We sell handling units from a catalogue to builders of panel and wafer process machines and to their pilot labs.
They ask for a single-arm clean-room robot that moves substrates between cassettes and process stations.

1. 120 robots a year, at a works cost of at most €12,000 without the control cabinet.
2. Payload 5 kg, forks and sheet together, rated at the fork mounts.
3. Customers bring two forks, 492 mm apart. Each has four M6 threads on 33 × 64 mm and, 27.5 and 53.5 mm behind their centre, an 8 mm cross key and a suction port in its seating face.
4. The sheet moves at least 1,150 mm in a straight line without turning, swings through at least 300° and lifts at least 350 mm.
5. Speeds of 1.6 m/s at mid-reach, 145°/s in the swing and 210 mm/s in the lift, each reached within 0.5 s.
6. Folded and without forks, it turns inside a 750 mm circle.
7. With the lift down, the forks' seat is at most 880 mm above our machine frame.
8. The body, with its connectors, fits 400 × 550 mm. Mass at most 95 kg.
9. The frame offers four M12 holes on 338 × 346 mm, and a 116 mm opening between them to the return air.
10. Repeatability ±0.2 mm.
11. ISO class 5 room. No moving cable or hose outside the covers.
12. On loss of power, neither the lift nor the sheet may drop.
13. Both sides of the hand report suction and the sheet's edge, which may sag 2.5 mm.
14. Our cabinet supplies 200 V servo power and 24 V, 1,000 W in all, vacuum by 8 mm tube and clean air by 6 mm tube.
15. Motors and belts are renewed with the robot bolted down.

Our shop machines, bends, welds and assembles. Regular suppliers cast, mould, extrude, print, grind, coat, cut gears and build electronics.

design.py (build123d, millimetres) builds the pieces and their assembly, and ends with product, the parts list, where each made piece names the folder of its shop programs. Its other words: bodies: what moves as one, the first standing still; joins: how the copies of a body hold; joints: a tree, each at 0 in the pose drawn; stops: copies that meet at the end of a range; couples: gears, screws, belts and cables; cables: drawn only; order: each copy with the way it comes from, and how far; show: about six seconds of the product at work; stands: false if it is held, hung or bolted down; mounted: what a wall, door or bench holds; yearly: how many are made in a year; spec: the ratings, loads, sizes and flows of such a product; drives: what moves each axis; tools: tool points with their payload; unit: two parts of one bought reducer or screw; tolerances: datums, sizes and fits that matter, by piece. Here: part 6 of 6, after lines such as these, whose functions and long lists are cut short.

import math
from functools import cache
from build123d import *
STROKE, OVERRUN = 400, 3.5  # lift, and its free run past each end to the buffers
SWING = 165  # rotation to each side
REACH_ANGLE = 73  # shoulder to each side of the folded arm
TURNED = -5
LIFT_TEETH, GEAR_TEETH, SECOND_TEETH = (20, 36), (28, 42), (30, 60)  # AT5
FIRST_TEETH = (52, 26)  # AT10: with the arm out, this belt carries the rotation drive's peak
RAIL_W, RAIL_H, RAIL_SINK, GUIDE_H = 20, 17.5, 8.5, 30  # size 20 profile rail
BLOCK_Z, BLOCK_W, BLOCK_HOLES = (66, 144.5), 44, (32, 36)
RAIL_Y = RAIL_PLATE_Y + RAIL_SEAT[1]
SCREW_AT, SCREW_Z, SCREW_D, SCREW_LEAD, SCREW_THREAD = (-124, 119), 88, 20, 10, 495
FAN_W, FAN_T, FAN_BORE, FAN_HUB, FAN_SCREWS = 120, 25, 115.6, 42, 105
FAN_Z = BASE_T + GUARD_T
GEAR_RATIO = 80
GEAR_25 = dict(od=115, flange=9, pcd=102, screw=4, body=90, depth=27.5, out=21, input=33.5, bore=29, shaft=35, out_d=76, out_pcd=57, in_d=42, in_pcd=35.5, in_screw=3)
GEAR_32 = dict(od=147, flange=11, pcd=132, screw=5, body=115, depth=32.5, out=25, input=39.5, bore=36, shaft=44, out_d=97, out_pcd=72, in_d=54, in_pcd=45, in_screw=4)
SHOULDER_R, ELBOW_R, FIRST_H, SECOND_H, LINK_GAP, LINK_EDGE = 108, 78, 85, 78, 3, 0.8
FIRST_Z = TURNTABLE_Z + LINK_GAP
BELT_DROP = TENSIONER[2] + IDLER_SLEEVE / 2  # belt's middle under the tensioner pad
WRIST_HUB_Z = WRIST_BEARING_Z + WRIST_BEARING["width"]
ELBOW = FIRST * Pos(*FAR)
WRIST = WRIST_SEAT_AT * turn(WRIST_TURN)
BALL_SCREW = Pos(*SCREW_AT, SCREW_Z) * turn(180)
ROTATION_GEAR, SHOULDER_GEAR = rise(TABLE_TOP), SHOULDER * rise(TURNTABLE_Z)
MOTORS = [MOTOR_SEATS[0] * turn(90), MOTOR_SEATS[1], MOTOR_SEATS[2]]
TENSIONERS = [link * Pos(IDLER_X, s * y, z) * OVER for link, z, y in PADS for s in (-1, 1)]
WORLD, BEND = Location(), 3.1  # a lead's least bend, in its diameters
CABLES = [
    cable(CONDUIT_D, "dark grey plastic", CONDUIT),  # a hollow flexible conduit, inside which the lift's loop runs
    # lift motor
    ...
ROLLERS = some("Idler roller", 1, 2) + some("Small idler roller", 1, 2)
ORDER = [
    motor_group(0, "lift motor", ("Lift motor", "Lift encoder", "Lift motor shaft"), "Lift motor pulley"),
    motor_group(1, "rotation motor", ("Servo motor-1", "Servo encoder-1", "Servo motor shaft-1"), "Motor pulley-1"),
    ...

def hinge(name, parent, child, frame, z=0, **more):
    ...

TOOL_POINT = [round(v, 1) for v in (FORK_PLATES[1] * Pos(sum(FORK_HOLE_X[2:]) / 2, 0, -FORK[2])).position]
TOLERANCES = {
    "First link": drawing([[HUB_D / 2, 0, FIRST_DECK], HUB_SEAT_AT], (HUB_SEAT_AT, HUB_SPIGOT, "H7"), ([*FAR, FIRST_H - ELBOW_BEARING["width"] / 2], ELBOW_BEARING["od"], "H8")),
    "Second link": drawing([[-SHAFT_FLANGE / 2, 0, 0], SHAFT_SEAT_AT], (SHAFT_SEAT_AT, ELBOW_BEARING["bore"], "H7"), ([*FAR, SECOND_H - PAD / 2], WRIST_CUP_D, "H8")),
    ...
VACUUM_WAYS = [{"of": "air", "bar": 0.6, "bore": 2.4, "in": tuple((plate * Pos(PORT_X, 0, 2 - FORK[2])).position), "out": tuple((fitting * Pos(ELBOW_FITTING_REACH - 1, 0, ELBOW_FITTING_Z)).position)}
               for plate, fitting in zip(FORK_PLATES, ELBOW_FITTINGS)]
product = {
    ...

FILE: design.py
    "joints": [
        {"name": "lift", "type": "slide", "on": "frame", "moves": "carriage", "at": [0, RAIL_Y - RAIL_H, sum(BLOCK_Z) / 2], "axis": [0, 0, 1], "range": [-OVERRUN, STROKE + OVERRUN]},
        hinge("rotation", "carriage", "column", ROTATION_GEAR, GEAR_32["out"], range=[-SWING - TURNED, SWING - TURNED]),
        hinge("shoulder", "column", "first link", SHOULDER_GEAR, GEAR_25["out"], range=[0, 2 * REACH_ANGLE]),
        hinge("elbow", "first link", "second link", ELBOW, FIRST_Z + FIRST_H, range=[-4 * REACH_ANGLE, 0]),
        hinge("wrist", "second link", "hand", WRIST, WRIST_HUB_Z, range=[0, 2 * REACH_ANGLE]),
        hinge("ball screw", "frame", "ball screw", BALL_SCREW),
        hinge("lift rotor", "frame", "lift rotor", MOTORS[0]),
        hinge("rotation input", "carriage", "rotation input", ROTATION_GEAR),
        hinge("rotation rotor", "carriage", "rotation rotor", MOTORS[1]),
        hinge("shoulder input", "column", "shoulder input", SHOULDER_GEAR),
        hinge("shoulder rotor", "column", "shoulder rotor", MOTORS[2]),
        hinge("fan", "frame", "fan rotor", WORLD, FAN_Z + FAN_T / 2),
        *[hinge(f"idler {k + 1}", "first link" if k < 2 else "second link", f"idler {k + 1}", block, BELT_DROP) for k, block in enumerate(TENSIONERS)],
    ],
    "stops": [{"joint": "lift", "at": -OVERRUN, "between": ["Slider-1", "Lower buffer-1"]}, {"joint": "lift", "at": STROKE + OVERRUN, "between": ["Carriage table-1", "Upper buffer-1"]}],
    "couples": [
        {"follows": "ball screw", "drive": "lift", "ratio": -360 / SCREW_LEAD, "between": ["Ball screw-1", "Ball nut-1"], "unit": True},
        {"follows": "lift rotor", "drive": "ball screw", "between": ["Lift motor pulley-1", "Ball screw pulley-1"], "belt": "Lift belt-1"},
        {"follows": "rotation input", "drive": "rotation", "ratio": -GEAR_RATIO, "between": ["Rotation reducer input shaft-1", "Rotation reducer output-1"], "unit": True},
        {"follows": "rotation rotor", "drive": "rotation input", "between": ["Motor pulley-1", "Rotation input pulley-1"], "belt": "Motor belt-1"},
        {"follows": "shoulder input", "drive": "shoulder", "ratio": -GEAR_RATIO, "between": ["Shoulder reducer input shaft-1", "Shoulder reducer output-1"], "unit": True},
        {"follows": "shoulder rotor", "drive": "shoulder input", "between": ["Motor pulley-2", "Shoulder input pulley-1"], "belt": "Motor belt-2"},
        # Each arm belt rides in its link, round a pulley that stands still on the member before, so the far pulley turns against the link.
        {"follows": "elbow", "drive": "shoulder", "ratio": -FIRST_TEETH[0] / FIRST_TEETH[1], "between": ["Elbow pulley-1", "Shoulder pulley-1"], "belt": "First link belt-1"},
        {"follows": "wrist", "drive": "elbow", "ratio": -SECOND_TEETH[0] / SECOND_TEETH[1], "between": ["Wrist pulley-1", "Post pulley-1"], "belt": "Second link belt-1"},
        *[{"follows": f"idler {k + 1}", "drive": joint, "between": [ROLLERS[k], f"{joint.title()} pulley-1"], "belt": f"{link} link belt-1"}
          for k, (joint, link) in enumerate(2 * [("elbow", "First")] + 2 * [("wrist", "Second")])],
    ],
    "drives": [
        {"joint": "lift", "by": ["Lift motor-1", "Lift motor shaft-1"], "rated": 1250, "peak": 4000, "speed": 210, "brake": True},
        {"joint": "rotation", "by": ["Servo motor-1", "Servo motor shaft-1"], "rated": 48, "peak": 100, "speed": 145},  # the controller caps the peak for the reducer and the first arm belt
        {"joint": "shoulder", "by": ["Servo motor-2", "Servo motor shaft-2"], "rated": 40, "peak": 50, "speed": 135},  # the controller limits the peak for the arm's belts
    ],
    "tools": [{"on": "Fork plate-2", "at": TOOL_POINT, "payload_kg": 5}],  # the load lies on two forks, one under each plate
    # Supply, all from the controller's cabinet, which holds the drives and the two-channel stop circuit:
    #   200 V three-phase from three servo drives, on the power socket: lift motor 2.5 A (9.3 A peak), rotation and shoulder motors 1.6 A (5.8 A peak), each by its own screened orange 4 x 0.75 mm2 cable
    #   each drive guards its motor against overload; the motors have no protector of their own
    #   earth, 1.5 mm2: the socket's leading contact, the stud in the box, then screws on base plate, carriage table, turntable and crossbar; each motor by the fourth core of its cable; the covers by their screws in bare threads
    #   5 V 0.5 A and the serial lines of the three absolute encoders, each with its own 0 V and screen: encoder socket, board J1, then J3 lift, J4 rotation, J5 shoulder; the lithium cell on J10 keeps their turn counts
    #   24 V 1 A: signal socket, board J2 and its fuse, then J9 fan 0.16 A, J6 the hand's terminal strip with two sensor amplifiers, which feed their heads, and two vacuum switches 0.15 A
    #   24 V 0.25 A brake output, which the stop circuit drops together with the drives: signal socket, board J2, J7, lift brake
    #   24 V 0.05 A for each of the two valves, from outputs of their own: signal socket, board J2, J8, vacuum valve and release valve
    #   vacuum -54 kPa: check valve in the supply tube, 8 mm union, vacuum valve, vacuum filter, tee, lift loop, arm, tee in the crossbar, vacuum switches, the O-ring ports under the fork plates; the filter catches what the forks suck in before it reaches the valve
    #   release air, 0.3 bar from the cabinet's regulator: 6 mm union, release valve, 0.01 micron filter, tee; with the vacuum valve shut, it is pulsed only until the switches read no vacuum, and then both valves are shut
    #   without power the vacuum valve is open and the release valve shut, so the sheet stays held
    "cables": CABLES,
    "order": ORDER,
    "show": [
        {"move": {"shoulder": REACH_ANGLE, "lift": 60}, "seconds": 1},
        {"move": {"shoulder": 2 * REACH_ANGLE}, "seconds": 0.9},
        {"move": {"lift": 90}, "seconds": 0.4},
        {"move": {"shoulder": 40}, "seconds": 1},
        {"move": {"rotation": -90, "lift": 380}, "seconds": 1.6},
        {"move": {"shoulder": 2 * REACH_ANGLE}, "seconds": 1},
        {"move": {"lift": 350}, "seconds": 0.4},
        {"move": {"shoulder": 40}, "seconds": 1},
    ],
    "tolerances": TOLERANCES,
    "stands": False,
    "mounted": ["Base plate-1"],
    "spec": {"grams": 85000, "volts": 200, "watts": 1000, "flows": VACUUM_WAYS},
}
